**Background**

Club racers and hobby drivers want a two-wheeled radio-controlled model that corners like a real racing motorcycle. This product is a 1/10 racing motorcycle chassis with its drive, steering and electronics, sold without shell or rider. The maker is a model shop that machines metal and moulds plastics. It cannot cut carbon laminate and has no step for balancing rotating parts. It plans 3,000 chassis a year, sold at a middle price.

**Goals**

- Stay upright unaided from 15 km/h, on smooth asphalt or carpet.
- Reach 45 km/h.
- Steer at least 18 degrees each way.
- Brake at 0.4 g or more, on a control separate from the throttle.
- Run for 0.28 h on one 7.4 V charge.
- Give at least 6 mm of wheel travel in front and 12 mm behind.
- Keep the battery in place and the frame whole in a 4 g landing.
- Show the scale details of a racing motorcycle: bars, footpegs, exhaust and brake discs.
- Let the owner repair it with small hexagon keys.

**Constraints**

- At most 230 mm long, 85 mm wide and 120 mm high, cables included.
- At most 450 g without shell and rider, which add 35 g.
- The existing shell fixes the wheelbase at 145 mm. It hangs on two pairs of 3 mm pegs. The front pair stands 29.4 mm behind the front axle and 71.4 mm above the floor, 56 mm over its tips. The second pair stands 61 mm behind the axle and 62.8 mm up, 51 mm over its tips.
- It must take the two-cell packs that owners have: 58 x 17 x 12 mm (550 mAh) and 58 x 17 x 15 mm (680 mAh).
- Beginners' support wheels come on 2 mm rods, one for each side.
- Use is dry and dusty; no water sealing is asked.

## Design

**What the bike has to survive**

With shell and rider the bike weighs about 445 g. A 4 g landing on one wheel is 0.445 x 9.81 x 4 = 17.5 N. With the swingarm fully up, that force at the rear axle has a lever of 53.7 mm about the pivot, and the shock only 12.3 mm, so the shock takes 17.5 x 53.7 / 12.3 = 76 N.

**Staying upright without a rider**

A sensor and fast steering servo could catch each fall, but they need tuning for every surface. I choose a flywheel in the rear wheel. It is steel, 38.2 mm across, and weighs about 76 g. At wheel speed it would do little, so a planetary set of 18, 18 and 54 teeth turns it 1 + 54/18 = 4 times as fast. The same momentum at wheel speed would need about 300 g at that diameter, two thirds of the mass limit.

The flywheel's inertia is about 1.5 x 10^-5 kg m2. At 15 km/h it turns at 530 rad/s and holds 0.008 N m s. Three acetal shoes drive it by friction. At low speed, by estimate below 10 km/h, they let go and it coasts on its own bearings.

The ring gear stands still, keyed on two flats of the 4 mm axle. I estimate 180 MPa there when the clutch slips, too much for acetal, so it is die-cast zinc, which yields near 210 MPa. Whether the flats bear repeated slips has to be worked out.

**A front wheel that steers into the fall**

The fork rakes 22.5 degrees. A steering shaft 12.5 mm behind the legs would leave 29 tan 22.5 - 12.5 / cos 22.5 = -1.5 mm of trail. Placed 12.5 mm ahead of them, it gives 25.5 mm, and the wheel turns into a lean.

A rigid link would block that motion. The servo therefore pushes the steering rod through two springs of 0.19 N/mm, 6.4 mm from the steering axis. They centre the fork with 2 x 0.19 x 6.4² = 15.6 N mm a radian, against an estimated 13 with which the bike's weight turns it aside. At full throw against opposite lock the servo needs at most 0.38 x 7 x 13.9 = 37 N mm. It is rated at 50 and peaks at 150.

Lock is 20 degrees, where the lower clamp meets the 3.5 mm spacers at the roots of the front pegs.

**Two plates instead of one**

A moulded shell frame would bury servos and shock. A single 3 mm plate is soft sideways. Two 1.5 mm plates standing 8 mm apart are up to (11³ - 8³) / 3³ = 30 times as stiff in side bending, as far as the posts tie them together. With carbon out of reach, they are 7075-T6, laser-cut, with the post holes and pivot drilled in one jig. Nine turned posts and one thicker pillar stand in them by spigots. The pillar is tapped M3 for two posts with 2.1 mm sockets for the support rods.

**Motor, gears and chain**

A 2030 brushless motor of 4,650 rpm/V lies across the frame. Gears of 20 and 50 teeth and sprockets of 10 and 27 make 6.75:1. Unloaded, 4,650 x 7.4 / 6.75 = 5,100 rpm at the wheel, or 60 km/h on a 31.5 mm radius.

The flywheel feels like 0.25 kg of extra bike. Accelerating at 0.5 g takes (0.445 + 0.25) x 4.9 x 0.0315 = 0.107 N m at the wheel. The drive is rated at 0.12 and peaks at 0.24.

The countershaft passes through the swingarm pivot, so chain tension doesn't change with travel. A countershaft elsewhere would need slack in the chain or a tensioner.

**Suspension and twin front brakes**

Each fork leg has a hardened 3.92 mm slider, guided by a PTFE-filled bush and by its piston in the tube. It slides 8 mm, which is 7.4 mm upright. The swingarm turns 15 degrees, or 13.9 mm at the axle. An oil-filled coil-over shock carries it.

One disc would pull the fork to its side, so there are two, with a cable each from a second servo. At its rated 50 N mm on a 10.8 mm horn it pulls 4.6 N, shared by both cables. Each lever multiplies its share by 7.4 / 1.8 = 4.1. A silicone buffer softens the pull. After friction in the sheaths I expect about 0.44 g.

**How the pieces are made**

At 3,000 a year moulds pay for complicated shapes. Swingarm, head block, clamps, rims and battery rails are glass-filled nylon; exhaust and rear mudguard are ABS. Most round metal pieces are turned: aluminium for frame posts, fork tubes and the shock's body, brass for the spacers on the wheels' axles, hardened stainless for sliding rods. Discs, brake levers, motor plate and rear sprocket are laser-cut. The zinc ring gear needs an outside caster, still to be found. Motor, servos, speed controller, chain, bearings, seals and screws are bought.

**Battery, leads and cables**

The pack lies low between the wheels in an open-bottomed box, held up by a rubber band. Two ledges catch its rear end if the band gives. A 10 A time-lag fuse guards the red lead, and an XT30 plug isolates everything. The motor leads loop down the left to the controller on the right. Servo leads pass the plates in notches. The brake sheaths arch over the top clamp and drop beside the narrowed neck of the head block, close to the steering axis, so that steering hardly pulls on them.

**Building it and taking it apart**

Posts, head block, tray and shock go on the right plate, and the left plate closes the frame. Swingarm, rails, motor and gears follow. The rear wheel is built on its axle, whose end screws clamp bearings, spacers and ring gear into one row. Servos, tail and steering come next. The front wheel, calipers and legs form one unit that slides up into the clamps. Shell pegs, controller, receiver, steering link and brake cables follow; covers, battery, left footrest and motor plugs come last. The chassis screws take hexagon keys, but pressed and glued seats, crimped cable ends and the clips on the servo links need other tools. The pack comes out after the band is unhooked.

**Check against the brief**

- Upright from 15 km/h: to be tested.
- 45 km/h: to be tested; 60 km/h is the unloaded figure.
- Steering: met, 20 degrees for the 18 asked.
- Braking at 0.4 g: to be tested; the estimate is 0.44 g. The control is separate: met.
- Running time: 0.55 Ah / 2 A = 0.275 h, a miss even with the 550 mAh pack run flat. This goal needs the 680 mAh pack, with which the bike is drawn: 0.28 x 2 = 0.56 Ah, 82% of its charge. It loads the band more, so the landing test must use it. The 2 A is an estimate, so to be tested. The buyer has still to say whether the smaller pack may fall short.
- Wheel travel: met, 7.4 and 13.9 mm against 6 and 12.
- 4 g landing: to be tested. I estimate that the band holds the 12 mm pack to 5 g. The 15 mm pack is heavier in proportion, so the same pull holds it to about 5 x 12 / 15 = 4 g, with nothing to spare: it needs a stronger band. The frame isn't shown to hold; the stresses from the shock's 76 N in swingarm, shock eye and plates come first.
- Scale details: met; bars, footpegs, exhaust and brake discs are all drawn.
- Repair with hexagon keys: met for screwed pieces, missed for pressed, glued, crimped and clipped ones. Those would have to be sold in ready-built units that screw on, such as wheels with tyres and bearings; that means more spares to stock, and the buyer must be asked if it will do. The bars' wires run through the plates, and glue in the top block would keep the plates from coming off, so a set screw holds each wire there.
- Size: met, 206 mm long, 74 mm over the bars and about 108 mm over the brake cables, within 230, 85 and 120.
- Mass: met, about 410 g with the 680 mAh pack, of 450 g allowed.
- Wheelbase and shell pegs: met, 145 mm, and 3 mm pegs in the places given, 56 and 51 mm over their tips.
- Packs: a box 15 mm deep at its rear ledges would leave a 680 mAh pack at full thickness no clearance. It is 16 mm deep there, so that pack has 1 mm to spare and the 12 mm pack 4 mm; to be tested with real packs, which can run thicker than 15 mm.
- Support rods: sockets provided. A 2 mm bore would leave a 2 mm rod no clearance, so the bore is 2.1 mm, with 0.1 mm to spare, and a set screw holds the rod; its grip is to be tested.
- Dust: to be tested; the ball bearings are shielded, but the chain runs open.
- Middle price: not costed; pieces, moulds and assembly have to be priced at 3,000 a year.

Three weak spots remain. The steering head is only 8.4 mm long. About 13 N across the front axle brings its bearings to their static rating, so a hard crash can dent them. The flywheel's two bearings stand 6 mm apart; a roll of 20 rad/s at 60 km/h loads each with about 110 N, near its limit. Both pairs need wider spacing or larger bearings before release. And the flywheel should be balanced, which the shop can't do. Turning rim, drum and bearing seat in one chucking limits the error but doesn't measure it. That need is missed: how much unbalance the bike can bear, and who could measure and correct it, have still to be worked out.

Not in the model that follows: a stronger battery band, wider spacing or larger bearings for steering head and flywheel, and a way to balance the flywheel.

design.py (build123d, millimetres) builds the pieces and their assembly, and ends with product, the parts list, where each made piece names the folder of its shop programs. Its other words: bodies: what moves as one, the first standing still; joins: how the copies of a body hold; joints: a tree, each at 0 in the pose drawn; stops: copies that meet at the end of a range; loops: pins that close a linkage; couples: gears, screws, belts and cables; rolls: how it runs on the floor; springs: their two ends; cables: drawn only; order: each copy with the way it comes from, and how far; show: about six seconds of the product at work; along: threaded on before the wire is fixed; yearly: how many are made in a year; spec: the ratings, loads, sizes and flows of such a product; drives: what moves each axis; tools: tool points with their payload; balances: it walks, flies, swims or balances. Part 1 of 4:

FILE: design.py
"""1/10 radio-controlled racing motorcycle: twin-plate chassis with chain drive, gyro wheel and twin cable brakes."""

import math

from build123d import *


# x runs rearward from the front axle, z up, y to the rider's right. A pair of numbers is (x, z) in the side view.
# Frame pieces share the frame's datum, fork pieces the front axle, swingarm pieces the pivot; round pieces stand on z = 0.
CUT, KEEP = Mode.SUBTRACT, Mode.INTERSECT
LEFT, RIGHT = -1, 1
SIDES = (LEFT, RIGHT)
DRAFT = 0.7
SHUT_OFF = 4  # lean of a moulded notch's edges and of the steps in a mould's parting
ROOT_R = 0.5  # inside corners of the gear cover and the clutch holder
GATE_ROOM = 0.4  # relief for a gate's vestige
EDGE = 0.2  # lead-in on turned ends and bores
M2_HOLE, M2_PILOT, M2_SINK = 2.1, 1.6, 4.5
M16_HOLE, M16_PILOT = 1.7, 1.3
M14_HOLE, M14_PILOT = 1.5, 1.1
PITCH = {1.4: 0.3, 1.6: 0.35, 2: 0.4, 3: 0.5}
FINE = 0.5  # pitch of the fork's and the shock's threads
RELIEF = 1.3  # width of the groove in which a thread ends before a shoulder
WIRE_HOLE, SHEATH, NIPPLE = 0.7, 1.3, 1.6  # brake cable: a 0.5 wire in a PTFE-lined sheath

# ---------------------------------------------------------------- axes
WHEELBASE = 145
FRONT_R, REAR_R = 29, 31.5
RAKE = 22.5
STEER_AHEAD = 12.5  # the steering shaft stands ahead of the legs
LEG_Y = 14
PIVOT, PIVOT_BORE = (92.7, 43.6), 5  # swingarm and countershaft
ARM = math.hypot(WHEELBASE - PIVOT[0], PIVOT[1] - REAR_R)
ARM_DROOP = math.degrees(math.asin((PIVOT[1] - REAR_R) / ARM))
MODULE, BACKLASH, PINION_TEETH, SPUR_TEETH = 0.5, 0.08, 20, 50
MESH, MESH_ANGLE = MODULE * (PINION_TEETH + SPUR_TEETH) / 2, 164
MOTOR = (PIVOT[0] + MESH * math.cos(math.radians(MESH_ANGLE)), PIVOT[1] + MESH * math.sin(math.radians(MESH_ANGLE)))
STEER_LOCK = 20  # the lower clamp meets the narrow roots of the front posts
FORK_SAG, FORK_BUMP, ARM_SAG, ARM_BUMP = 3, 5, 3, 12  # travel each way from the ride height
SERVO_THROW, BRAKE_THROW = 20, 20

# ---------------------------------------------------------------- frame
GAP, PLATE = 4, 1.5  # half the room between the plates; their thickness
SKIN = GAP + PLATE
PLATE_OUTLINE = [(25, 68, 2.5), (35.8, 94.4, 1), (53.6, 94.4, 2), (58, 99, 3), (84.5, 99, 4), (89, 88.5, 2), (92.8, 86.5, 2), (92.8, 82, 2), (89.3, 79, 2),
                 (89.3, 67, 2), (92.8, 64, 2), (92.8, 51, 2), (97.5, 46.5, 3), (97.5, 38.1, 3), (58.5, 38.1, 1), (58.5, 50, 3), (54.8, 55, 3), (54.8, 70, 2),
                 (33.5, 70, 2), (31.5, 68, 1)]
SERVO_X, STEER_SERVO_Z, BRAKE_SERVO_Z = 71.1, 89.7, 74.3
SERVO_L, SERVO_W, SERVO_EARS, SERVO_PITCH, SERVO_EAR = 23, 12, 32.2, 28, 2.5  # micro servo case
SERVO_AXIS_X = SERVO_X - SERVO_L / 2 + 6.1
LEAD_OFF, LEAD_NOTCH = 4.3, (1.5, 3.6)  # a servo's lead leaves its front end beside the ear, and passes the plates in a notch
SERVO_FLOOR, SERVO_SEAM, SERVO_TOP, SERVO_COLLAR, SERVO_SPLINE = -10.7, -7.5, 10.8, 14.4, 17.4  # levels across the frame
EARS = {z: [(SERVO_X + k * SERVO_PITCH / 2, z) for k in (-1, 1)] for z in (STEER_SERVO_Z, BRAKE_SERVO_Z)}
TAIL_UPPER, TAIL_LOWER = (90, 84.5), (90, 61.5)
RAIL_REAR, RAIL_FRONT = (90, 53.4), (62.4, 41)
FRONT_POST_AT, MID_POST_AT, ROD_POST_AT = (29.4, 71.4), (61, 62.8), (77.5, 64)
HEAD_SCREW_AT, POST_THREAD, POST_CORE, STUDS = (32.9, 80.7), 6, 8, (36, 20)
BLOCK_SCREWS = [(42.9, z) for z in (86.7, 83.3, 79.9)]
TRAY_SCREWS = [(48, 73.3), (58, 56.5)]
BAR_ROOT, BAR_WIRE = (36.3, 87), 1.5
BAR_SCREW_Y, BAR_SCREW_WAY = 2.2, Vector(1.4, 0, 7).normalized()  # a set screw from above holds each bar's wire
POSTS = [*EARS[STEER_SERVO_Z], *EARS[BRAKE_SERVO_Z], TAIL_UPPER, TAIL_LOWER, RAIL_REAR, RAIL_FRONT, MID_POST_AT]
SPIGOT_L, POST_SPIGOT, PILLAR_SPIGOT, SPIGOT_PLAY = 1.2, 3, 4, 0.05  # the posts' ends stand in the plates
PLATE_HOLES, SPARE_HOLE = [FRONT_POST_AT, HEAD_SCREW_AT, *BLOCK_SCREWS, *TRAY_SCREWS], (83.5, 62)
MOTOR_D, MOTOR_L, MOTOR_FACE, MOTOR_BOLTS, MOTOR_PILOT = 20, 29.5, 11.5, 13, 6  # face of a 2030 motor
MOUNT, MOUNT_R = 2, 14.4  # motor plate
CASE_Y = MOTOR_FACE + MOUNT  # the joint face of the gear case
MOTOR_SCREWS = [(MOTOR[0], MOTOR[1] + k * MOTOR_BOLTS / 2) for k in (-1, 1)]
TOP_BLOCK_Z, TOP_BLOCK_DEPTH, TOP_BLOCK_HOLES = 94, 2, [(38.2, 2), (45.1, 3), (50, 3)]
TRAY_OUTLINE = [(31.5, 42), (54, 42), (54, 52), (60.5, 54), (60.5, 59), (54.5, 60), (54.5, 70), (51, 76), (45, 76), (43, 69), (31.5, 66.5)]
TRAY_T, SHELF_Z, SHELF_END, TAPE = 1.5, 62.3, 40.2, 0.6
RAIL_IN, RAIL_OUT, RAIL_FOOT, RAIL_ROOF, RAIL_TOP = 9, 10.5, 25, 36.8, 38
RAIL_OUTLINE = [(35, RAIL_FOOT, 1), (102.3, RAIL_FOOT, 2), (102.3, 30, 2), (97.5, RAIL_TOP, 0), (35, RAIL_TOP, 0)]
CHEEK_OUTLINE = [(86.6, RAIL_ROOF, 0), (97.5, RAIL_ROOF, 0), (97.7, 46, 3), (92.4, 56.3, 2.5), (86.6, 56.3, 2.5)]
RAIL_WINDOWS, RAIL_BOSSES, BAND_SCREWS, BAND_T = (45.6, 55.2, 64.8, 85.6), [(82, 27.4), (99.5, 27.4)], [(41.3, 31), (77, 31.6)], 0.8
BATTERY_X, BATTERY = 37.9, (58, 17, 15)  # the thicker of the two packs
BOX_FRONT, BOX_REAR, BOX_DEPTH = 36.2, 96.1, 16
BATTERY_UNDER, BOX_FLOOR = RAIL_ROOF - BATTERY[2], RAIL_ROOF - BOX_DEPTH
BOX_LEDGE = [(92, BOX_FLOOR - 0.9), (BOX_REAR, BOX_FLOOR), (BOX_REAR, BOX_FLOOR - 2), (92, BOX_FLOOR - 2)]  # catches the pack's rear end in a hard landing
XT30_AT, XT30_SECTION = (53, 1), (10.2, 5.2)  # the plugs lie on the pack, under the band
FOOTREST_OUTLINE = [(77.5, 31, 0.5), (97, 31.5, 1), (101.3, 46, 1), (112.5, 47, 1), (113.8, 42, 1), (104.5, 39, 1), (101.8, 24.8, 1), (79, 24.8, 1)]
FOOTREST_Y, PEG_AT, PEG_TIP, PEG_D = 20.3, (111.3, 44.5), 28, 2.2
COVER_R, COVER_WALL, COVER_TOP, COVER_LUG, COVER_FILTER = 15, 1.1, 18.6, 17.3, (72.8, 33.8)
COVER_BULGE, PEG_PLATE_Y, PEG_PLATE = 22.5, COVER_LUG - 0.4, [(105, 47.5, 0), (112.5, 47, 1), (113.8, 42, 1), (105, 37.5, 0)]
ANCHOR_OUTLINE = [(50.1, 91.3), (53.8, 91.3), (53.8, 86.6), (50.4, 82.6), (46.7, 82.2), (46, 86)]
ANCHOR_FOOT, ANCHOR_END, ADJUSTER_AT, ADJUSTER_Y = 1.2, 17.8, (48.05, 88.65), (-11.3, -15.3)
ADJUSTER_WAY = Vector(-5.3, 0, 4.1).normalized()
# Tail: the plan above its rim and below its keel, the two side curves, and the window in each flank.
TAIL_NOSE, TAIL_SEAT_END, TAIL_WALL, TAIL_PAD, TAIL_HIGH, TAIL_LOW = 87.5, 92, 1.4, 8.7, 102, 56
TAIL_PLAN_HIGH = [(TAIL_NOSE, 8.6), (97, 10.2), (109, 13.4), (131, 15.8), (150, 11), (160, 5.8), (164.5, 0)]
TAIL_PLAN_LOW = [(TAIL_NOSE, 7.7), (97, 7.6), (109, 7.6), (129, 7.2), (145, 4.6), (153, 2.6), (156, 0)]
TAIL_RIM = [(80, 87.3), (95, 87), (110, 86.4), (123, 88.5), (135, 93), (148, 97.2), (168, 100.8)]
TAIL_KEEL = [(80, 58), (93, 58.5), (109, 67), (142, 88.3), (159, 95.8), (168, 98.6)]
TAIL_WINDOW = [(92.3, 80, 1), (116, 80, 2), (92.3, 66, 1)]
TAIL_BAY, TAIL_DECK, TAIL_POST_X, PLATFORM_Z, FLOOR_SCREW = 109, 159, 144.3, 95.3, (127.6, 7.5, 83.6)
FLOOR_SLOPE = math.degrees(math.atan2(TAIL_KEEL[3][1] - TAIL_KEEL[2][1], TAIL_KEEL[3][0] - TAIL_KEEL[2][0]))
FLOOR_RISE = 1.7
# Exhaust: x, y, z of each section, its slope, half height and half width.
EXHAUST = [(102.5, 19.8, 27.6, 5, 1.9, 1.6), (109, 20.7, 28.6, 14, 3.4, 2.5), (117, 21.8, 31.6, 27, 4.2, 3), (125, 22.9, 36.8, 38, 4, 3), (132, 23.8, 43, 43, 3.1, 2.8)]
BAR_KNEE, BAR_SWEEP, BAR_DROOP, BAR_OUT, BAR_ROLL, BAR_SOCKET, BAR_BEND = (34.3, 14.8, 85), 23, 3, 4.2, 65, 7.5, 7

# ---------------------------------------------------------------- receiver (x rearward; its plugs enter from below)
RECEIVER_CASE, CASE_WALL = (20, 14.7, 5.25), 1.1
BOARD, BOARD_CORNER, LED_AT, BIND_AT, AERIAL_AT = (17.6, 12.3, 0.8), 0.5, (-4, 4.7), (-0.8, -4.85), (-7.95, 0.55)
BIND_NOTCH, AERIAL_NOTCH = (BIND_AT[0], 4, RECEIVER_CASE[2] - CASE_WALL), (AERIAL_AT[1], 1.2, RECEIVER_CASE[2] - CASE_WALL - 0.6)  # middle, width, height
PIN_PITCH, PIN_SQUARE, PIN_HOLE, AERIAL_HOLE = 2.54, 0.64, 1, 0.5  # pin headers for JR and Futaba J servo plugs
SOCKETS = [(2.4 + k * PIN_PITCH, 1.3) for k in range(3)]  # steering, brake, throttle
HEADER, SERVO_PLUG, PLUG_KEY, SHROUD = (2.5, 7.6, 2.5), (2.5, 7.8, 14), 0.7, 4.5
SWITCH_BOX, SWITCH_PLUG, SWITCH_MOUTH, PLUG_DEPTH = (17.5, 11, 9.8), (5, 2.8, 4), (2, 5.9), 3  # JST SH plug of the switch lead

# ---------------------------------------------------------------- fork (x rearward, z up the legs)
CLAMP, CLAMP_LOW, CLAMP_TOP, CLAMP_RING, LEG_D = 5, 46, 65, 5.1, 8
CLAMP_HALF = [(-16.4, 3, 1.5), (-14.4, 5.5, 1.5), (-14.4, 10.7, 1.5), (-10.4, 10.9, 1.5), (-8.2, 10.04, 0), (-4.24, 14, 0), (0, 14, 0), (0.6, 9.2, 0), (-3.3, 5.3, 0), (-3.3, 3, 0)]
CLAMP_WINDOW = [(-10.2, 1.9), (-5.2, 1.9), (-5.2, 4.6), (-7.6, 6.9), (-10.2, 6.9)]
STUD_HOLES, PINCH_R, PINCH_SEAT, PINCH_DEPTH, SLIT = (4, 6.4, 8.8), 5.9, 3, 9, 0.8
HEAD_LOW, HEAD_TOP, HEAD_D = CLAMP_LOW + CLAMP + 0.3, CLAMP_TOP - CLAMP - 0.3, 10.4
HEAD_NECK, SHEATH_AT = 2.3, (-8.4, 5.8)  # the brake sheaths swing beside the head's neck
FOOT_TOP, FOOT_END, FOOT_W, FOOT_PINCH, FOOT_KEY, FOOT_THREAD, FOOT_CORE, FOOT_LUG = 14.5, -6.5, 5.6, -4, 4.6, 6.8, 8.1, 0.8
SLIDER_WASHER, FORK_BUSH = (5, 3.1, 0.5), (5.5, 4, 4)  # outside, inside, length
SLIDER_SEAT = FOOT_TOP + SLIDER_WASHER[2]
SLEEVE_AT, TUBE_AT, TUBE_BORE, CAP_IN = SLIDER_SEAT + FORK_BUMP, 31, 5.5, 4
BEARING_W, SEAT_GRIP, BUSH_GRIP = 2.5, 0.06, 0.03  # a ball bearing's grip in a moulded seat, a plain bush's in a bored or reamed one
SMALL_BEARING, LARGE_BEARING, HEAD_BEARING = (3, 6, BEARING_W), (4, 7, BEARING_W), (3, 8, 3)  # ball bearings MR63ZZ, MR74ZZ and MR83ZZ
HUB_HALF, HUB_D, FRONT_SEAT, SPOKES, TYRE_STRETCH = 6, 12.6, 21.6, 6, 0.5
DISC_D, DISC_T, DISC_BORE, DISC_BOLTS = 23, 0.6, 7.2, 5
CALIPER_Y, CALIPER_T = 7.7, 3
CALIPER_FLOAT = 0.1  # the caliper slides outward on its bush until the jaw's pad meets the disc
CALIPER_OUTLINE = [(-4.6, -3, 2), (3.5, -3, 1), (7.6, -5, 1), (10.6, -7.6, 1.5), (14.6, -7.2, 2), (14.2, 7.5, 3), (9.4, 14.2, 2), (5.2, 13.4, 2), (4.4, 8.2, 1), (-2.6, 7.8, 2), (-2.6, 3, 1), (-4.6, 2.6, 1.5)]
CALIPER_WINDOW, CALIPER_LIGHT = (8.4, 11.6, -4.4, 5), (3.4, 6.4, -0.8, 4.4)
PAD_T, PAD_H, PAD_ARM, LEVER_PIN, LEVER_PIN_END, CALIPER_BORE = 0.6, 1.8, 1.8, 1, 6, 4.1
CALIPER_PIN, CALIPER_PIN_AT, DOG, CALIPER_KEY = 6, CALIPER_Y + 8, (1, 1.25), 1.1  # a dog-point set screw in the foot keeps the caliper from turning
JAW_R, JAW_MID, JAW_HALF, JAW_DEPTH = 13.8, 17, 39.5, CALIPER_Y - HUB_HALF + CALIPER_FLOAT + PAD_T
JAW_SCREWS = [(JAW_R * math.cos(math.radians(JAW_MID + k * JAW_HALF)), JAW_R * math.sin(math.radians(JAW_MID + k * JAW_HALF))) for k in (-1, 1)]
LEVER_X, LEVER_Z, LEVER_T, LEVER_SWING, CABLE_Y, CABLE_POST_Z = 10, -2.5, 3, 10, 16.6, 7.6
LEVER_Y = CALIPER_Y + CALIPER_T / 2
LEVER_END = CABLE_Y - LEVER_Y + 1.2
# The pad's seat leans back by the lever's swing, so that the pad lands flat on the disc.
PAD = Rot(0, 0, -LEVER_SWING) * Pos(HUB_HALF + DISC_T + PAD_T - LEVER_Y - CALIPER_FLOAT, PAD_ARM, 0)
PAD_SEAT = [(*tuple((PAD * Pos(0, k * PAD_H / 2, 0)).position)[:2], 0) for k in (1, -1)]
LEVER_OUTLINE = [(-1.4, -1.3, 1), (1.4, -1.3, 1), (2.6, -0.9, 1), (LEVER_END, -0.9, 0.4), (LEVER_END, 0.9, 0.4), (1.3, 0.9, 0.8), (0.6, PAD_SEAT[0][1], 0.6), *PAD_SEAT,
                 (-1.4, 0.5, 0.8)]  # outward, up
# Steering link: it lies square to the legs.
LINK_Z, LINK_Y, LINK_WIRE, LINK_KNEE, LINK_END, LOOP_R, COLLAR_OFF = 67.3, 14.5, 1.2, 7.4, 65, 1.8, 20
HORN_IN, HORN_OUT, BRAKE_HORN, BRAKE_LEAN = 17, 18.6, 10.8, 10

# ---------------------------------------------------------------- swingarm (x along it), chain and shock
AXLE_FLAT, AXLE_GROOVE, AXLE_SET = 1.5, 2, 0.8  # the axle's flats slide in a groove in each arm, so far each way to set the chain
ARM_H, ARM_IN, ARM_NECK, ARM_END = 4.3, 16, 3.85, 60.5  # half height, inner faces, half width between the plates
ARM_RIGHT = [(7, ARM_NECK, 1), (7.6, 7, 1), (10, 8.6, 2), (17, 10.6, 4), (22, 15, 8), (28, 18.6, 10), (36, 19.9, 20), (ARM_END, 19.9, 0)]
ARM_LEFT = [(7, -ARM_NECK, 1), (7.6, -7, 1), (10, -8.6, 2), (14, -10, 2), (18.4, -16.4, 0), (18.4, -17.8, 0), (26, -17.8, 6), (35, -19.9, 20), (ARM_END, -19.9, 0)]
ARM_FORK = [(ARM_END, ARM_IN + 0.6, 0), (ARM_END - 1.5, ARM_IN, 0), (41, ARM_IN, 20), (33, 14.8, 12), (25.5, 12.6, 8), (21.2, 9.4, 7), (19.5, 4, 9)]  # room for the tyre to swell at speed
PIVOT_BUSH = (6, PIVOT_BORE, 7)  # outside, inside, length
GUARD_OUTLINE = [(18.4, 10.8, 0.5), (ARM, ARM_H - 0.3, 0), (ARM, 0.3 - ARM_H, 0), (32, -11, 6), (22, -10.6, 8), (16.5, -8, 0.8), (17.6, -6.2, 0.8), (23, -8, 6),
                 (31, -7.6, 1.2), (29, -3, 0), (18.4, -3, 0)]
GUARD_SECTION = [(-16.1, 0), (-16.4, 12), (-18, 12), (-18.3, 0)]
HUGGER_R, HUGGER_WALL, HUGGER_FOOT, HUGGER_SCREWS = 37, 1.1, 1.2, [(15.4, -7), (15.4, 7), (31, 16.6)]
HUGGER_EDGE, HUGGER_NOTCH, HUGGER_NOTCH_Y = [(32.6, ARM_H), (47, 40)], [(10, 0), (45, 0), (45, 11.8), (10, 8)], -11.2
HUGGER_FLANGE = [(13.4, -8.8), (13.4, 8.8), (17.5, 10.4), (22, 14.6), (28, 18.2), (34, 19), (34, 8), (24, -10.6), (17, -10.6)]
SHOCK_FOOT, CLEVIS = (10.5, 6.8), (2.1, 3.9, 6.3)  # half the gap; the outer faces of the left and the right cheek
CHAIN_Y, CHAIN_PITCH, CHAIN_LINKS, ROLLER, SPROCKET_T, FRONT_TEETH, REAR_TEETH = -14, 2.5, 62, 1.3, 1, 10, 27  # tooth counts
SPROCKET_BOLTS, SPROCKET_BORE, ROLLER_SEAT, FRONT_FLANK, REAR_FLANK = 6.6, 9, ROLLER / 2 + 0.05, 28, 20
SHOCK_BODY_AT, SHOCK_RING_AT, SHOCK_CUP = 5, 13, 6.2  # from the upper eye; the cup from the lower
SHOCK_SAG, SHOCK_BUMP, SEAL_AT = 0.65, 2.6, 23.2  # strokes each way from the ride height; the seal's pocket
EYE_TOP, EYE_THREAD, EYE_CORE = 10.8, 5.5, 6.5  # the eye's boss is the bump stop

# ---------------------------------------------------------------- gyro wheel (z across)
# The flywheel lies left of the middle, against the gears and the controller on the right. The axle screws clamp one row:
# wheel bearing, two flywheel bearings, clutch bearing, ring gear and wheel bearing, with a spacer after each of the first four.
REAR_SEAT, REAR_HEEL, BARREL_IN, RIM_HALF, LIP_R, WEB_IN = 23, 6.8, 19.6, 9, 24, -8.6
SPROCKET_SEAT, COVER_HUB, COVER_BOLTS, CARRIER_BOLTS = CHAIN_Y + SPROCKET_T / 2, 12.3, 21.3, 17.5
AXLE_SPACER_L, GYRO_SPACER_L, ROW_GRIP, COVER_FLOAT = 1.5, 3.5, 0.1, 0.2  # the axle's ends stay short of the floors of the arms' grooves; the right bearing floats in the cover
RIM_HUB = SPROCKET_SEAT - SPROCKET_T
*GYRO_BEARINGS, RING_FLOOR = [RIM_HUB + BEARING_W + AXLE_SPACER_L + k * (BEARING_W + GYRO_SPACER_L) for k in range(4)]
SUN_TEETH, PLANET_TEETH, RING_TEETH = 18, 18, 54
ORBIT = MODULE * (SUN_TEETH + PLANET_TEETH) / 2
RING_BACK, GEAR_LOW, GEAR_TOP, CARRIER_T = RING_FLOOR + 1, RING_FLOOR - 2.8, RING_FLOOR - 0.4, 1.2
RING_LEDGE, PLANET_GATE = GEAR_TOP + 0.2, 2.3  # the planets' teeth run against the ledge, and their gates pass in a groove inside it
RING_RIM, RING_DRAFT, RING_ROOT_R = GEAR_LOW + 0.2, 1.5, 0.4  # the standing rim keeps clear of the turning carrier
CARRIER_AT, PLANET_PIN, PIN_GRIP = GEAR_LOW - 0.2 - CARRIER_T, (2, 4), 0.02  # planets, pins and teeth are greased
FLYWHEEL_AT, DRUM_D = GYRO_BEARINGS[0] - 0.5, 23
SHOE_LOW, SHOE_STEP, SHOE_TOP, SHOE_THROW, SHOE_LEDGE, CLUTCH_HUB = -1.7, 0.5, 1.7, 0.25, 9.7, 9.4
SHOE_R, CLUTCH_DISC = DRUM_D / 2 - SHOE_THROW, SHOE_TOP + 1.1
CLUTCH_RIB, RIB_END, RIB_PLAY = 1.6, CLUTCH_HUB / 2 + 3.6, 0.1
THIRDS = (0, 120, 240)

# ---------------------------------------------------------------- turned pieces: (diameter, length) from z = 0 up, outside and inside
FRAME_POST = [(POST_SPIGOT, SPIGOT_L), (3.5, 2 * GAP), (POST_SPIGOT, SPIGOT_L)], [(2, 2 * (GAP + SPIGOT_L))]
ROD_PILLAR = [(PILLAR_SPIGOT, SPIGOT_L), (4.5, 2 * GAP), (PILLAR_SPIGOT, SPIGOT_L)], [(3, 2 * (GAP + SPIGOT_L))]
FRONT_SPACER = [(3.5, 8)], [(2, 8)]
ROD_POST, ROD_POST_IN, ROD_SCREW_AT = ([(3, 3.4), (2.3, RELIEF), (5.5, 3.5), (7.5, 3)], [(0, 6.2), (2.1, 5)]), 4.7, 9.7  # M3
PIVOT_SLEEVE = [(PIVOT_BORE - 0.05, 12.6)], [(3.4, 12.6)]
COUNTERSHAFT, COUNTERSHAFT_AT, SHAFT_FLAT, SHAFT_FLATS = ([(3, 37)], []), -20, 1.2, [(0.6, 3.8), (30.2, 33.4)]
PINION_SCREW_AT, SPUR_SCREW_AT, SPROCKET_SCREW_AT = 5.2, 2.8, 4.3
SPROCKET_SPACER = [(4, 4.5)], [(3.05, 4.5)]
FRONT_SPROCKET = [(9.4, SPROCKET_T), (5.2, 1.3), (7, 4.2)], [(3, 6.5)]
PINION, GEAR_AT, GEAR_W = ([(11, 3.4), (6, 3.6)], [(2, 7)]), 14, 3
SPUR = [(4, 0.6), (7, 4.4), (26, GEAR_W)], [(3, 7), (19, 1)]
SHAFT_GROOVE = (2.4, 2.2)  # for the set screw of each clamp
SHAFT_END = (3, (CLAMP - SHAFT_GROOVE[1]) / 2)
STEERING_SHAFT = [SHAFT_END, SHAFT_GROOVE, (3, CLAMP_TOP - CLAMP_LOW - CLAMP - SHAFT_GROOVE[1]), SHAFT_GROOVE, SHAFT_END], []
FRONT_AXLE = [(3, 2 * LEG_Y + FOOT_W)], []
WHEEL_SPACER = [(4, 0.5), (5, CALIPER_Y - HUB_HALF - 0.5)], [(3.05, CALIPER_Y - HUB_HALF)]
CALIPER_BUSH = [(4, LEG_Y - FOOT_W / 2 - CALIPER_Y)], [(3.05, LEG_Y - FOOT_W / 2 - CALIPER_Y)]
FORK_TUBE = [(LEG_D, 33)], [(6, 5), (TUBE_BORE, 23), (6, 5)]  # M6 x 0.5 at both ends
FORK_CAP = [(6, CAP_IN - RELIEF), (5.2, RELIEF), (LEG_D, 1.2)], []
SLEEVE_L = TUBE_AT - SLEEVE_AT + RELIEF + 3.1
FORK_SLEEVE = [(9, TUBE_AT - SLEEVE_AT - 0.8), (9.8, 0.8), (5.3, RELIEF), (6, 3.1)], [(FORK_BUSH[0] - BUSH_GRIP, FORK_BUSH[2]), (4.2, SLEEVE_L - FORK_BUSH[2])]
# Each slider is guided twice, in silicone oil: by the bush at the sleeve's mouth, and 23 higher by its piston's land in the tube
SLIDER_RELIEF, WASHER_LAND = (2.3, 1), (3, 0.4)  # a land centres the washer at each of the slider's shoulders
FORK_SLIDER = [(3, 4.7), SLIDER_RELIEF, WASHER_LAND, (3.92, FORK_BUMP + SLEEVE_L + FORK_SAG), WASHER_LAND, SLIDER_RELIEF, (3, 3)], []  # free in the bush once that is pressed in; M3 at both ends
FORK_PISTON, FORK_KEY = ([(5, 5), (TUBE_BORE - 0.06, 2.5)], [(3, 4.7), (2.5, 2.8)]), (2.5, 2.8)  # a hexagon key screws piston and slider home
CABLE_POST = [(1.97, 2.8), (3, CABLE_Y - CALIPER_Y - CALIPER_T + 1.5)], []
POST_HOLE_AT = CABLE_Y - CALIPER_Y - CALIPER_T + CABLE_POST[0][0][1]
ADJUSTER, ADJUSTER_IN = ([(2, 3.5), (1.4, RELIEF), (3.2, 4.5)], [(WIRE_HOLE, 5.3), (SHEATH, 4)]), 4.9
SWIVEL = [(4.2, 4.6), (2, 1.8), (1.5, 0.5), (2, 0.6)], []
SWIVEL_AT, SWIVEL_HOLE = HORN_IN - 4.7, LINK_WIRE + 0.1
LINK_SPACER = [(3.6, 1.6)], [(2.3, 1.6)]
COLLAR = [(4.5, 3.4)], [(1.25, 3.4)]
AXLE_HALF = ARM_IN + AXLE_GROOVE - ROW_GRIP
REAR_AXLE = [(4, 2 * AXLE_HALF)], [(2, 5.5), (1.6, 1.5), (0, 2 * AXLE_HALF - 14), (1.6, 1.5), (2, 5.5)]  # M2 at both ends
AXLE_FLATS = [(-1, AXLE_HALF - ARM_IN + 0.3), (AXLE_HALF + RING_FLOOR - 0.3, 2 * AXLE_HALF + 1)]
AXLE_SPACER = [(5.2, AXLE_SPACER_L)], [(4.05, AXLE_SPACER_L)]
GYRO_SPACER = [(5.2, GYRO_SPACER_L)], [(4.05, GYRO_SPACER_L)]
AXLE_WASHER = [(9, 1.8)], [(M2_HOLE, 1.8)]
FLYWHEEL = [(9, 2.8), (38.2, 9.9)], [(6, 0.5), (6.99, 2 * BEARING_W + GYRO_SPACER_L), (DRUM_D, 3.7)]
SHOCK_CAP, SHOCK_EYE, SHOCK_EYE_AT, SHOCK_EYE_W = ([(6.4, 6.3), (7.6, 5.4)], [(0, 6.3), (5.5, 1.2), (6, 4.2)]), 3.53, 2.8, 3.4
SHOCK_BODY = [(6, 2.6), (5.2, RELIEF), (7, 8.6), (6.2, 8.5)], [(4.5, 16.6), (4.4, 1.6), (4.1, 1.3), (2.6, 1.5)]  # M6 x 0.5 and M7 x 0.5
SHOCK_SPACER = [(5, 2.2)], [(3.6, 2.2)]
SHOCK_RING = [(10, 1.5)], [(7, 1.5)]  # its rim is knurled
SHOCK_BUSH = [(4.36, 1.6)], [(2.5, 1.6)]
SHOCK_PISTON, SHOCK_KEY = ([(3.8, 3.3), (4.3, 2.7)], [(2, 2), (1.6, 4)]), (2, 1.5)  # the oil passes round it; a hexagon key screws piston and rod home
SHOCK_ROD = [(1.6, 2), (1.1, RELIEF), (2.47, 7.65), (1.1, RELIEF), (1.6, 3.2)], []  # M1.6 at both ends
# Springs: wire, outside diameter, working coils and free length. Fork and shock carry the bike with its shell and rider at the ride height
FORK_SPRING, SHOCK_SPRING, CALIPER_SPRING = (0.35, 4.8, 9, 17.3), (1, 10, 5, 20.6), (0.2, 2.2, 14, 9.8)
# The link's pair centres the fork with 15.6 N mm a radian, against the 13 with which the laden bike's weight turns it aside; both stay seated at opposite lock.
LINK_SPRING = (0.35, 3.5, 22, 23.5)


# ---------------------------------------------------------------- places
def side(y):
    """The side view's plane at y; its normal points to the left."""
    return Plane.XZ.offset(-y)


def at(point, y=0):
    return Vector(point[0], y, point[1])


def aim(origin, way, x=None):
    return Location(Plane(origin=origin, z_dir=way, x_dir=x) if x else Plane(origin=origin, z_dir=way))


def across(point, y, way):
    """At a point of the side view, with z pointing to that side."""
    return aim(at(point, y), (0, way, 0), (1, 0, 0))


def spot(place, *point):
    return tuple((place * Pos(*point)).position)


def pointing(place, *way):
    return tuple((place * Pos(*way)).position - place.position)


def ring(r, angles):
    return [(r * math.cos(math.radians(a)), r * math.sin(math.radians(a))) for a in angles]


def long(piece):
    return sum(length for _, length in piece[0])


FORK = Pos(0, 0, FRONT_R) * Rot(0, RAKE, 0)
SWING = Pos(at(PIVOT)) * Rot(0, ARM_DROOP, 0)
FRONT, REAR = FORK * Rot(-90, 0, 0), SWING * Pos(ARM, 0, 0) * Rot(-90, 0, 0)
SHOCK_LINE = Vector(spot(SWING, SHOCK_FOOT[0], 0, SHOCK_FOOT[1])) - at(TAIL_UPPER)
SHOCK, SHOCK_L = aim(at(TAIL_UPPER), SHOCK_LINE, (0, 1, 0)), SHOCK_LINE.length
LINK_X, _, SERVO_UP = spot(FORK.inverse(), SERVO_AXIS_X, 0, STEER_SERVO_Z)
STEER_HORN = SERVO_UP - LINK_Z
SLIDER_AT, SLIDER_TOP = SLIDER_SEAT - WASHER_LAND[1] - SLIDER_RELIEF[1] - FORK_SLIDER[0][0][1], SLIDER_SEAT + FORK_SLIDER[0][3][1]
FORK_SPRING_AT = SLIDER_TOP + SLIDER_WASHER[2] + long(FORK_PISTON)
FORK_SPRING_L = TUBE_AT + long(FORK_TUBE) - CAP_IN - FORK_SPRING_AT
SHOCK_SPRING_L = SHOCK_L - SHOCK_CUP - SHOCK_RING_AT - long(SHOCK_RING)
PISTON_SEAT = SEAL_AT - long(SHOCK_BUSH) - SHOCK_SAG
BUFFER_L, BUFFER_SQUEEZE = 9.8, 2 * BRAKE_HORN * math.sin(math.radians(BRAKE_THROW / 2)) - (CABLE_Y - LEVER_Y) * math.sin(math.radians(LEVER_SWING))
LINK_SPRING_L = COLLAR_OFF - long(COLLAR) / 2 - 2.1
CALIPER_SPRING_L = CABLE_POST_Z - 1.5 - LEVER_Z - 0.9


# ---------------------------------------------------------------- features
class Outline(BaseSketchObject):
    """A polygon with round corners: radius r, or a corner's own third number."""

    def __init__(self, corners, r=0, mode=Mode.ADD):
        if sum(a[0] * b[1] - b[0] * a[1] for a, b in zip(corners, corners[1:] + corners[:1])) < 0:
            corners = corners[::-1]
        points, turns = [Vector(c[0], c[1]) for c in corners], []
        for k, p in enumerate(points):
            a, b = points[k - 1] - p, points[(k + 1) % len(points)] - p
            half = math.radians(a.get_angle(b)) / 2
            room = [0.49 if (c[2] if len(c) > 2 else r) else 0.98 for c in (corners[k - 1], corners[(k + 1) % len(points)])]
            back = min((corners[k][2] if len(corners[k]) > 2 else r) / math.tan(half), room[0] * a.length, room[1] * b.length)
            a, b = a.normalized(), b.normalized()
            crown = p + (a + b).normalized() * back * (1 - math.sin(half)) / math.cos(half) if back > 0.01 else None
            turns.append((p + a * back, crown, p + b * back) if crown else (p, None, p))
        edges = []
        for turn, after in zip(turns, turns[1:] + turns[:1]):
            edges += [Edge.make_three_point_arc(*turn)] if turn[1] else []
            edges.append(Edge.make_line(turn[2], after[0]))
        super().__init__(Face(Wire(edges)), mode=mode)


class Teeth(BaseSketchObject):
    """An involute spur gear of 20 degrees, one tooth on +x; thin is taken off each tooth as backlash."""

    def __init__(self, teeth, thin=BACKLASH, tip=1, root=1.25, rotation=0, mode=Mode.ADD):
        pitch = MODULE * teeth / 2
        base, low, high = pitch * math.cos(math.radians(20)), pitch - root * MODULE, pitch + tip * MODULE
        involute = lambda r: math.tan(math.acos(min(base / r, 1))) - math.acos(min(base / r, 1))
        half = lambda r: (math.pi * MODULE / 2 - thin) / (2 * pitch) + involute(pitch) - involute(r)
        on = lambda r, a: Vector(r * math.cos(a), r * math.sin(a))
        edges, step, radii = [], 2 * math.pi / teeth, (low, pitch, high)
        for a in (k * step for k in range(teeth)):
            edges += [Edge.make_three_point_arc(*(on(r, a - half(r)) for r in radii)),
                      Edge.make_three_point_arc(on(high, a - half(high)), on(high, a), on(high, a + half(high))),
                      Edge.make_three_point_arc(*(on(r, a + half(r)) for r in radii[::-1])),
                      Edge.make_line(on(low, a + half(low)), on(low, a + step - half(low)))]
        super().__init__(Face(Wire(edges)), rotation=rotation, mode=mode)


def circles(centres, d, mode=Mode.ADD):
    with Locations(*centres):
        Circle(d / 2, mode=mode)


def oblong(x0, x1, y0, y1, r=0, mode=Mode.ADD):
    Outline([(x0, y0), (x1, y0), (x1, y1), (x0, y1)], r, mode)


def both_ways(half):
    """A half outline and its mirror image about the x axis."""
    return half + [(c[0], -c[1], *c[2:]) for c in half[::-1] if c[1]]


def pin(start, way, d, length, draft=0, mode=Mode.ADD):
    """A round boss or hole; with draft it narrows along its way."""
    plane, end = Plane(origin=start, z_dir=way), d / 2 - length * math.tan(math.radians(draft))
    add(Solid.make_cone(d / 2, end, length, plane) if draft else Solid.make_cylinder(d / 2, length, plane), mode=mode)


def cross_pins(points, y0, y1, d, draft=0, mode=Mode.ADD):
    for point in points:
        pin(at(point, y0), (0, y1 - y0, 0), d, abs(y1 - y0), draft, mode)


def bearing_seat(mouth, way, bearing, grip=SEAT_GRIP, room=0):
    _, outside, wide = bearing
    pin(mouth, way, outside - grip, wide + room, mode=CUT)
    pin(mouth, way, outside + 0.6, 0.3, 45, CUT)


def level(shapes, axis, height):
    """The faces or edges that lie flat at this height along an axis."""
    return shapes.filter_by(lambda s: all(abs(p.dot(axis.direction) - height) < 0.01 for p in (s.bounding_box().min, s.bounding_box().max)))


def notch(middle, wide, high):
    """The corners of a notch in a moulded rim: so wide at its top, and wider toward the rim."""
    flare = high * math.tan(math.radians(SHUT_OFF))
    return [(middle - wide / 2 - flare, 0), (middle + wide / 2 + flare, 0), (middle + wide / 2, high), (middle - wide / 2, high)]


def key_socket(top, across_flats, depth):
    with BuildSketch(Plane.XY.offset(top)) as socket:
        RegularPolygon(across_flats / 2, 6, major_radius=False)
    extrude(socket.sketch, amount=-depth, mode=CUT)


def stepped(steps, inward):
    """(radius, z) along a turned face, with lead-ins at both ends and on every step that stands out."""
    line, z = [], 0
    for k, (d, length) in enumerate(steps):
        before, after = (steps[j][0] if 0 <= j < len(steps) else None for j in (k - 1, k + 1))
        low, high = (EDGE * (d > 1 and length >= 1 and (n is None or not inward and d - n > 2.5 * EDGE)) for n in (before, after))
        way = 1 if inward else -1
        line += [(d / 2 + way * low, z)] * bool(low) + [(d / 2, z + low), (d / 2, z + length - high)] + [(d / 2 + way * high, z + length)] * bool(high)
        z += length
    return line


def turned(piece):
    outside, inside = piece
    bore = stepped(inside, True) if inside else [(0, 0), (0, long(piece))]
    with BuildSketch(Plane.XZ) as section:
        Polygon(*dict.fromkeys((round(r, 6), round(z, 6)) for r, z in stepped(outside, False) + bore[::-1]), align=None)
    revolve(section.sketch, Axis.Z)


def plain(piece):
    with BuildPart() as part:
        turned(piece)
    return part.part


# ================================================================ frame
def make_side_plate():
    with BuildPart() as plate:
        with BuildSketch():
            Outline(PLATE_OUTLINE)
            circles([MOTOR], MOTOR_D + 0.6, CUT)
            oblong(MOTOR[0] - 7, MOTOR[0] + 7, 30, MOTOR[1], mode=CUT)
            with Locations(*[(SERVO_X, z) for z in EARS]):
                RectangleRounded(SERVO_L + 0.4, SERVO_W + 0.4, 1, mode=CUT)
            for z, way in ((STEER_SERVO_Z, 1), (BRAKE_SERVO_Z, -1)):
                front, edge = SERVO_X - SERVO_L / 2 - 0.2, z + way * (SERVO_W / 2 + 0.2)
                oblong(front - LEAD_NOTCH[0], front + 2, edge, edge - way * LEAD_NOTCH[1], 0.8, CUT)
            circles(PLATE_HOLES, M2_HOLE, CUT)
            circles(POSTS, POST_SPIGOT + SPIGOT_PLAY, CUT)
            circles([ROD_POST_AT], PILLAR_SPIGOT + SPIGOT_PLAY, CUT)
            circles([BAR_ROOT, SPARE_HOLE], BAR_WIRE + 0.1, CUT)
            circles([PIVOT], PIVOT_BORE, CUT)
        extrude(amount=PLATE)
    return plate.part


def make_frame_post():
    return plain(FRAME_POST)


def make_rod_pillar():
    return plain(ROD_PILLAR)


def make_front_spacer():
    return plain(FRONT_SPACER)


def make_head_block():
    screw, stud = (spot(FORK.inverse(), *at(p))[::2] for p in (HEAD_SCREW_AT, FRONT_POST_AT))
    with BuildPart() as head:
        with BuildSketch(side(0)):
            Outline([(-STEER_AHEAD, HEAD_LOW, 0), (7.6, HEAD_LOW, 1), (7.6, 47.4, 2.5), (13.4, 47.4, 2.5), (13.4, 63.2, 2.5), (7.6, 63.2, 2.5), (7.6, HEAD_TOP, 1), (-STEER_AHEAD, HEAD_TOP, 0)])
        extrude(amount=GAP, both=True)
        with BuildSketch(Plane.XY.offset(HEAD_LOW)):
            for way in SIDES:
                Outline([(-STEER_AHEAD, way * HEAD_NECK), (-5, way * HEAD_NECK), (-3, way * GAP), (-STEER_AHEAD, way * GAP)])
        extrude(amount=HEAD_TOP - HEAD_LOW, mode=CUT)
        pin((-STEER_AHEAD, 0, HEAD_LOW), (0, 0, 1), HEAD_D, HEAD_TOP - HEAD_LOW)
        for way in SIDES:
            with BuildSketch(side(way * GAP)):
                oblong(-1.8, 11.8, HEAD_LOW + 1.7, HEAD_TOP - 1.9, 1.2)
            extrude(amount=way * (GAP - 1), taper=1, mode=CUT)
        cross_pins([screw], -GAP, GAP, M2_PILOT, mode=CUT)
        cross_pins([stud], -GAP, GAP, M2_HOLE, mode=CUT)
        pin((-STEER_AHEAD, 0, HEAD_LOW), (0, 0, 1), 6.6, HEAD_TOP - HEAD_LOW, mode=CUT)
        bearing_seat((-STEER_AHEAD, 0, HEAD_LOW), (0, 0, 1), HEAD_BEARING)
        bearing_seat((-STEER_AHEAD, 0, HEAD_TOP), (0, 0, -1), HEAD_BEARING)
    return head.part


def make_top_block(drilled=True):
    x = BLOCK_SCREWS[0][0]
    with BuildPart() as block:
        with BuildSketch(side(0)):
            Outline([(36.2, TOP_BLOCK_Z, 0.3), (52.6, TOP_BLOCK_Z, 1), (52.6, 91, 0.5), (x + 2, 91, 0.8), (x + 2, 77.8, 1.9), (x - 2, 77.8, 1.9), (x - 2, 91, 0.8),
                     (38.3, 91, 0.8), (38.3, 85, 1.9), (34.3, 85, 1.9), (34.3, 89, 1)])
        extrude(amount=GAP, both=True)
        cross_pins(BLOCK_SCREWS, -GAP, GAP, M2_PILOT, mode=CUT)
        cross_pins([BAR_ROOT], -GAP, GAP, BAR_WIRE + 0.05, mode=CUT)
        for way in SIDES if drilled else ():
            pin(at(BAR_ROOT, way * BAR_SCREW_Y) + BAR_SCREW_WAY * 0.5, BAR_SCREW_WAY, 1.6, 9, mode=CUT)
        for x, d in TOP_BLOCK_HOLES:  # mounting holes for the shell
            pin((x, 0, TOP_BLOCK_Z), (0, 0, -1), d, TOP_BLOCK_DEPTH, mode=CUT)
        with BuildSketch(Plane.XY.offset(TOP_BLOCK_Z)):  # groove between the first two
            oblong(TOP_BLOCK_HOLES[0][0], TOP_BLOCK_HOLES[1][0], -0.3, 0.3)
        extrude(amount=-0.3, mode=CUT)
    return block.part


def make_electronics_tray():
    with BuildPart() as tray:
        with BuildSketch(side(GAP)):
            Outline(TRAY_OUTLINE, 1)
            oblong(36, 51, 44.5, 51.5, 2, CUT)  # ways for the motor leads and the signal leads
            oblong(44.6, 53.2, 63.4, 70, 1.5, CUT)
        extrude(amount=TRAY_T)
        with BuildSketch(side(GAP - TRAY_T)):
            oblong(31.5, 33, 43, SHELF_Z - 0.5)
        extrude(amount=10.5, taper=DRAFT)
        with BuildSketch(side(GAP - TRAY_T)):
            oblong(31.5, SHELF_END, SHELF_Z - 1.6, SHELF_Z + 0.2)
        extrude(amount=21, taper=DRAFT)
        cross_pins(TRAY_SCREWS, GAP - TRAY_T, -GAP, 4.2, DRAFT)
        cross_pins(TRAY_SCREWS, -GAP, GAP, M2_PILOT, mode=CUT)
    return tray.part


def battery_rail(way):
    """One half of the battery box, with the cheek that carries the countershaft."""
    with BuildPart() as rail:
        with BuildSketch(side(way * RAIL_IN)):
            Outline(RAIL_OUTLINE)
            for x in RAIL_WINDOWS:
                Outline([(x - 1, 34.6), (x + 5.8, 34.6), (x + 7.2, 28), (x + 0.6, 28)], 1.2, CUT)
        extrude(amount=-way * (RAIL_OUT - RAIL_IN))
        with BuildSketch(side(way * RAIL_IN)):
            oblong(35, 96.3, RAIL_ROOF, RAIL_TOP)
        extrude(amount=way * (RAIL_IN - 0.1), taper=DRAFT)
        with BuildSketch(side(way * RAIL_IN)):
            oblong(35, BOX_FRONT, RAIL_FOOT + 4, RAIL_TOP - 0.5)  # the pack's front swings up past its foot
            oblong(BOX_REAR, BOX_REAR + 1.3, BOX_LEDGE[2][1], RAIL_TOP - 0.5)
            Outline(BOX_LEDGE)
        extrude(amount=way * 3)
        with BuildSketch(side(way * RAIL_IN)):
            oblong(BOX_LEDGE[0][0], BOX_REAR + 1.3, BOX_LEDGE[2][1], RAIL_FOOT + 0.5)
        extrude(amount=-way * (RAIL_OUT - RAIL_IN))
        with BuildSketch(side(way * RAIL_IN)):
            Outline([(x, max(z, RAIL_TOP - 0.6), r) for x, z, r in CHEEK_OUTLINE])
            Outline([(RAIL_FRONT[0] + k * 2.5, z, r) for k, z, r in ((-1, RAIL_TOP - 0.6, 0), (1, RAIL_TOP - 0.6, 0), (1, RAIL_FRONT[1] + 2.5, 2.4), (-1, RAIL_FRONT[1] + 2.5, 2.4))])
        extrude(amount=way * (RAIL_IN - SKIN))
        bosses = RAIL_BOSSES + (BAND_SCREWS if way == LEFT else BAND_SCREWS[:1])
        cross_pins(bosses, way * RAIL_OUT, way * CASE_Y, 4.2, 1)
        if way == RIGHT:  # seats of the motor plate
            cross_pins([RAIL_REAR, RAIL_FRONT], RAIL_IN, MOTOR_FACE, 4.6, 1)
        cross_pins(bosses, way * (RAIL_IN + 0.8), way * CASE_Y, M16_PILOT, mode=CUT)  # blind, so that no screw reaches the battery
        cross_pins([RAIL_REAR, RAIL_FRONT], way * SKIN, way * CASE_Y, M2_HOLE, mode=CUT)
        cross_pins([PIVOT], way * SKIN, way * RAIL_IN, PIVOT_BORE + 0.1, mode=CUT)
        bearing_seat(at(PIVOT, way * RAIL_IN), (0, -way, 0), SMALL_BEARING)
    return rail.part


def make_left_rail():
    return battery_rail(LEFT)


def make_right_rail():
    return battery_rail(RIGHT)


def tail_hull(inset):
    """The tail's flanks, inset by so much."""
    plans = []
    for plan, z in ((TAIL_PLAN_LOW, TAIL_LOW), (TAIL_PLAN_HIGH, TAIL_HIGH)):
        half = [(x - (inset if not y or x == TAIL_NOSE else 0), max(y - inset, 0)) for x, y in plan]
        points = [Vector(x, y, z) for x, y in both_ways(half)]
        plans.append(Wire([Edge.make_spline(points, parameters=[0, 1, 2.2, 4.4, 6.4, 7.5, 8.2, 8.9, 10, 12, 14.2, 15.4, 16.4]), Edge.make_line(points[-1], points[0])]))
    return Solid.make_loft(plans, ruled=True)


def tail_above(curve, rise, smooth=False, margin=1):
    """All that lies above a side curve of the tail, and level beyond its ends."""
    y, beyond = -20 - margin, Vector(margin, 0, 0)
    points = [Vector(x, y, z + rise) for x, z in curve]
    corners = [points[-1], points[-1] + beyond, Vector(points[-1].X + margin, y, 130), Vector(points[0].X - margin, y, 130), points[0] - beyond, points[0]]
    floor = [Edge.make_spline(points)] if smooth else Wire.make_polygon(points, close=False).edges()
    return Solid.extrude(Face(Wire([*floor, *Wire.make_polygon(corners, close=False).edges()])), (0, -2 * y, 0))

def make_tail_frame():
    bay = Solid.make_box(TAIL_DECK - TAIL_BAY, 40, 60, Plane((TAIL_BAY, -20, 50)))
    with BuildPart() as tail:
        add(tail_hull(0))
        add(tail_above(TAIL_KEEL, 0), mode=KEEP)
        add(tail_above(TAIL_RIM, 0, True), mode=CUT)
        add(tail_hull(TAIL_WALL) & tail_above(TAIL_KEEL, FLOOR_RISE) & bay, mode=CUT)
        cross_pins([TAIL_UPPER, TAIL_LOWER], -TAIL_PAD, TAIL_PAD, 4.6)
        with BuildSketch(Plane.XY.offset(TAIL_LOW)):  # the plates and the shock lie between the two front arms
            oblong(TAIL_NOSE - 1, TAIL_SEAT_END + 1, -SKIN, SKIN)
        extrude(amount=40, mode=CUT)
        with BuildSketch(Plane.XY.offset(TAIL_LOW)):
            Outline(both_ways([(TAIL_SEAT_END, SKIN + 0.1), (TAIL_BAY + 0.5, 6.3)]))
        extrude(amount=40, taper=-1.5, mode=CUT)
        with BuildSketch(side(0)):
            Outline(TAIL_WINDOW)
        extrude(amount=20, both=True, mode=CUT)
        cross_pins([TAIL_UPPER, TAIL_LOWER], -TAIL_PAD, TAIL_PAD, M2_HOLE, mode=CUT)
        with BuildSketch(Plane.XY.offset(PLATFORM_Z)):  # platform and post for the seat shell
            Outline([(136.8, -4.1, 2), (156, -3.6, 0), (156, 3.6, 0), (136.8, 4.1, 2)])
        add(extrude(amount=-12, taper=-3, mode=Mode.PRIVATE) & tail_above(TAIL_KEEL, 0.8))
        pin((TAIL_POST_X, 0, PLATFORM_Z), (0, 0, 1), 7, 3.2, 1)
        pin((TAIL_POST_X, 0, PLATFORM_Z + 3.2), (0, 0, -1), 4, 2.8, 1, CUT)
        with BuildSketch(Plane.XY.offset(PLATFORM_Z - 1.5)):  # cored from below
            oblong(138.2, 149, -2.6, 2.6, 1)
        extrude(amount=-12, taper=-2, mode=CUT)
        with BuildSketch(Plane.XY.offset(PLATFORM_Z - 0.5)):
            oblong(153.3, TAIL_DECK - 0.7, -2.8, 2.8, 0.8)
        add(extrude(amount=3.2, mode=Mode.PRIVATE) & tail_above(TAIL_KEEL, 0.8))
        with BuildSketch(Plane.XY.offset(98.2)):
            oblong(TAIL_DECK - 0.4, TAIL_DECK + 1.2, -1.3, 1.3)
        extrude(amount=4, mode=CUT)
        with BuildSketch(Plane.XY.offset(75)):  # two openings in the right of the floor
            oblong(130.2, 131.8, 7.9, 9.7, 0.7)
            oblong(134, 137.8, 7.2, 9.6, 0.9)
        extrude(amount=20, taper=-DRAFT, mode=CUT)
        add(Solid.make_cone(1.7, 1.8, 6, Plane(origin=FLOOR_SCREW, z_dir=(0, 0, -1))) & tail_above(TAIL_KEEL, 0.8))  # boss of the screw beside the switch
        pin(FLOOR_SCREW, (0, 0, -1), M16_PILOT, 3.6, mode=CUT)
    return tail.part


def make_cable_anchor(drilled=True):
    feet = [EARS[STEER_SERVO_Z][0], BLOCK_SCREWS[1]]
    with BuildPart() as anchor:
        with BuildSketch(side(-SKIN)):
            Outline([(40.7, 81.2, 2), (50.6, 82, 1), (55, 87.4, 1), (59.1, 87.4, 1.5), (59.1, 92, 1.5), (50, 91.9, 1), (45, 85.6, 1), (40.7, 85.4, 2)])
            circles(feet, M2_HOLE, CUT)
        extrude(amount=ANCHOR_FOOT)
        with BuildSketch(side(-SKIN - ANCHOR_FOOT)):
            Outline(ANCHOR_OUTLINE, 0.5)
        extrude(amount=ANCHOR_END - SKIN - ANCHOR_FOOT, taper=DRAFT)
        for y in ADJUSTER_Y if drilled else ():
            pin(at(ADJUSTER_AT, y) + ADJUSTER_WAY * 0.2, -ADJUSTER_WAY, 2, 7, mode=CUT)
    return anchor.part


def make_cable_adjuster():
    return plain(ADJUSTER)


def body_post(steps, drilled):
    """A stepped post for the shell, tapped M2 at its root."""
    with BuildPart() as post:
        z = 0
        for d, length in steps:
            pin((0, 0, z), (0, 0, 1), d, length, DRAFT)
            z += length
        pin((0, 0, 0), (0, 0, 1), M2_PILOT, POST_CORE if drilled else 3 * M2_PILOT, mode=CUT)
        if drilled:
            pin((0, 0, 0), (0, 0, 1), 2, POST_THREAD, mode=CUT)
        pin((0, 0, z), (0, 0, -1), 1.3, 3.5, mode=CUT)
    return post.part


def make_front_post(drilled=True):
    return body_post([(6, 6), (4.6, 5.7), (3, 2.8)], drilled)


def make_mid_post(drilled=True):
    return body_post([(4.7, 17), (3, 3)], drilled)


def make_side_rod_post():
    with BuildPart() as post:
        turned(ROD_POST)
        pin((0, 0, ROD_SCREW_AT), (1, 0, 0), 2, 4, mode=CUT)
    return post.part


def make_footrest():
    with BuildPart() as rest:
        with BuildSketch(side(-FOOTREST_Y)):
            Outline(FOOTREST_OUTLINE)
            with Locations((105.6, 42.8)):
                SlotOverall(3, 1.3, rotation=25, mode=CUT)
        extrude(amount=-1.6)
        cross_pins(RAIL_BOSSES, 1.6 - FOOTREST_Y, -CASE_Y, 4.4, 1)
        cross_pins([PEG_AT], -FOOTREST_Y, -PEG_TIP, PEG_D, 2)
        cross_pins(RAIL_BOSSES, -FOOTREST_Y, -CASE_Y, M16_HOLE, mode=CUT)
    return rest.part


def gear_case(inset):
    """The gear case's outline, round the spur and the motor."""
    large, small = COVER_R - inset, MOTOR_D / 2 + 0.3 - inset
    waist = math.sqrt((large + 6) ** 2 - (small + 6) ** 2)
    with BuildLine() as line:
        a = Vector(waist, small + 6).normalized()
        TangentArc(a * large, (waist, small), tangent=(a.Y, -a.X))
        Line((waist, small), (MESH, small))
        ThreePointArc((MESH, small), (MESH + small, 0), (MESH, -small))
        Line((MESH, -small), (waist, -small))
        TangentArc((waist, -small), (a.X * large, -a.Y * large), tangent=(-1, 0))
        ThreePointArc((a.X * large, -a.Y * large), (-large, 0), a * large)
    add(Face(Wire(line.edges())).moved(Location(PIVOT, MESH_ANGLE)))


def make_motor_plate():
    with BuildPart() as plate:
        with BuildSketch():
            gear_case(COVER_R - MOUNT_R)
            with Locations(((RAIL_FRONT[0] + MOTOR[0]) / 2, (RAIL_FRONT[1] + MOTOR[1]) / 2)):
                SlotCenterToCenter(math.dist(RAIL_FRONT, MOTOR), 6.6, rotation=math.degrees(math.atan2(MOTOR[1] - RAIL_FRONT[1], MOTOR[0] - RAIL_FRONT[0])))
            circles([PIVOT], 10, CUT)
            circles([MOTOR], MOTOR_PILOT, CUT)
        extrude(amount=MOUNT)
        for x, y in (RAIL_REAR, RAIL_FRONT, *MOTOR_SCREWS):
            pin((x, y, 0), (0, 0, 1), M2_HOLE, MOUNT, mode=CUT)
            pin((x, y, 0), (0, 0, 1), M2_SINK, (M2_SINK - M2_HOLE) / 2, 45, CUT)
    return plate.part


def make_gear_cover():
    with BuildPart() as cover:
        with BuildSketch(side(CASE_Y)):
            gear_case(0)
        extrude(amount=CASE_Y - COVER_TOP, taper=1)
        chamfer(cover.faces().sort_by(Axis.Y)[-1].edges(), 0.5)
        cross_pins([PIVOT], COVER_TOP, 19.2, 21, 30)
        cross_pins([PIVOT], 19.2, 19.8, 15, 30)
        cross_pins([MOTOR], COVER_TOP, COVER_BULGE, 15.4, 3)
        with BuildSketch(side(CASE_Y)):  # screw lugs and the dummy filter housing
            for x, z in RAIL_BOSSES:
                Outline([(x - 2.3, z - 2.3, 2.2), (x + 2.3, z - 2.3, 2.2), (x + 2.3, z + 7.5, 0), (x - 2.3, z + 7.5, 0)])
            circles([COVER_FILTER], 11.4)
            with Locations(PIVOT):  # two short ribs under the footpeg
                with PolarLocations(COVER_R + 0.4, 2, -34, 13, endpoint=True):
                    SlotOverall(3, 1.3)
        extrude(amount=CASE_Y - COVER_LUG, taper=1)
        cross_pins([COVER_FILTER], COVER_LUG, CASE_Y, 8, 1, CUT)
        cross_pins(RAIL_BOSSES, COVER_LUG, CASE_Y, M16_HOLE, mode=CUT)
        with BuildSketch(side(PEG_PLATE_Y)):
            Outline(PEG_PLATE)
        extrude(amount=-1.6)
        cross_pins([PEG_AT], COVER_LUG + 1.2, PEG_TIP, PEG_D, 2)
        with BuildSketch(side(CASE_Y)):
            gear_case(COVER_WALL)
        extrude(amount=CASE_Y + COVER_WALL - COVER_TOP, taper=1, mode=CUT)
        cross_pins([MOTOR], CASE_Y, COVER_BULGE - COVER_WALL, 13.4, 3, CUT)
        fillet([edge for top in (COVER_TOP, COVER_BULGE) for edge in level(cover.faces(), Axis.Y, top - COVER_WALL)[0].outer_wire().edges()], ROOT_R)
    return cover.part


def make_exhaust():
    planes = [Plane(origin=(x, y, z), x_dir=(0, 1, 0), z_dir=(math.cos(math.radians(a)), 0, math.sin(math.radians(a)))) for x, y, z, a, _, _ in EXHAUST]
    with BuildPart() as pipe:
        for plane, (*_, high, wide) in zip(planes, EXHAUST):
            with BuildSketch(plane):
                Ellipse(wide, high)
        loft()
        mouth = planes[-1]
        pin(mouth.origin - mouth.z_dir * 0.6, mouth.z_dir, 6.8, 1.4)
        pin(mouth.origin, mouth.z_dir, 6, 3.2)
        pin(mouth.origin + mouth.z_dir * 3.2, mouth.z_dir, 6.6, 1.2)
        pin(mouth.origin + mouth.z_dir * 4.4, -mouth.z_dir, 4, 5, 2, CUT)
        with BuildSketch(side(COVER_LUG)):
            Outline([(97.2, 25.1, 2.2), (104.5, 26.6, 0), (104.5, 29, 0), (97.2, 29.7, 2.2)])
            circles(RAIL_BOSSES[1:], M16_HOLE, CUT)
        extrude(amount=-3)
        with BuildSketch(side(16)):  # cored from the inner side
            Outline([(108.6, 27.4), (117.8, 29.8), (126.4, 35.2), (130.4, 40), (128.8, 41.6), (123.6, 38.4), (116.2, 33.4), (108.2, 29.4)], 0.8)
        hollow = extrude(amount=-10, taper=1, mode=Mode.PRIVATE)
        add(split(hollow, Plane(origin=(117, 22.5, 0), z_dir=(0.14, -1, 0)), mode=Mode.PRIVATE), mode=CUT)
    return pipe.part


def bar_wire_corners(way):
    root, knee = at(BAR_ROOT, way * 0.2), Vector(BAR_KNEE[0], way * BAR_KNEE[1], BAR_KNEE[2])
    out = Vector(math.sin(math.radians(BAR_SWEEP)), way * math.cos(math.radians(BAR_SWEEP)), -math.tan(math.radians(BAR_DROOP))).normalized()
    return [root, at(BAR_ROOT, way * 8.5), knee, knee + out * (BAR_OUT + BAR_SOCKET - 0.5)]


def bar_wire_path(way):
    with BuildLine() as path:
        FilletPolyline(*bar_wire_corners(way), radius=BAR_BEND)
    return Wire(path.edges())


def bar_wire(way):
    with BuildPart() as wire:
        with BuildSketch(Plane(origin=bar_wire_corners(way)[0], z_dir=(0, way, 0))):
            Circle(BAR_WIRE / 2)
        sweep(path=bar_wire_path(way))
    return wire.part
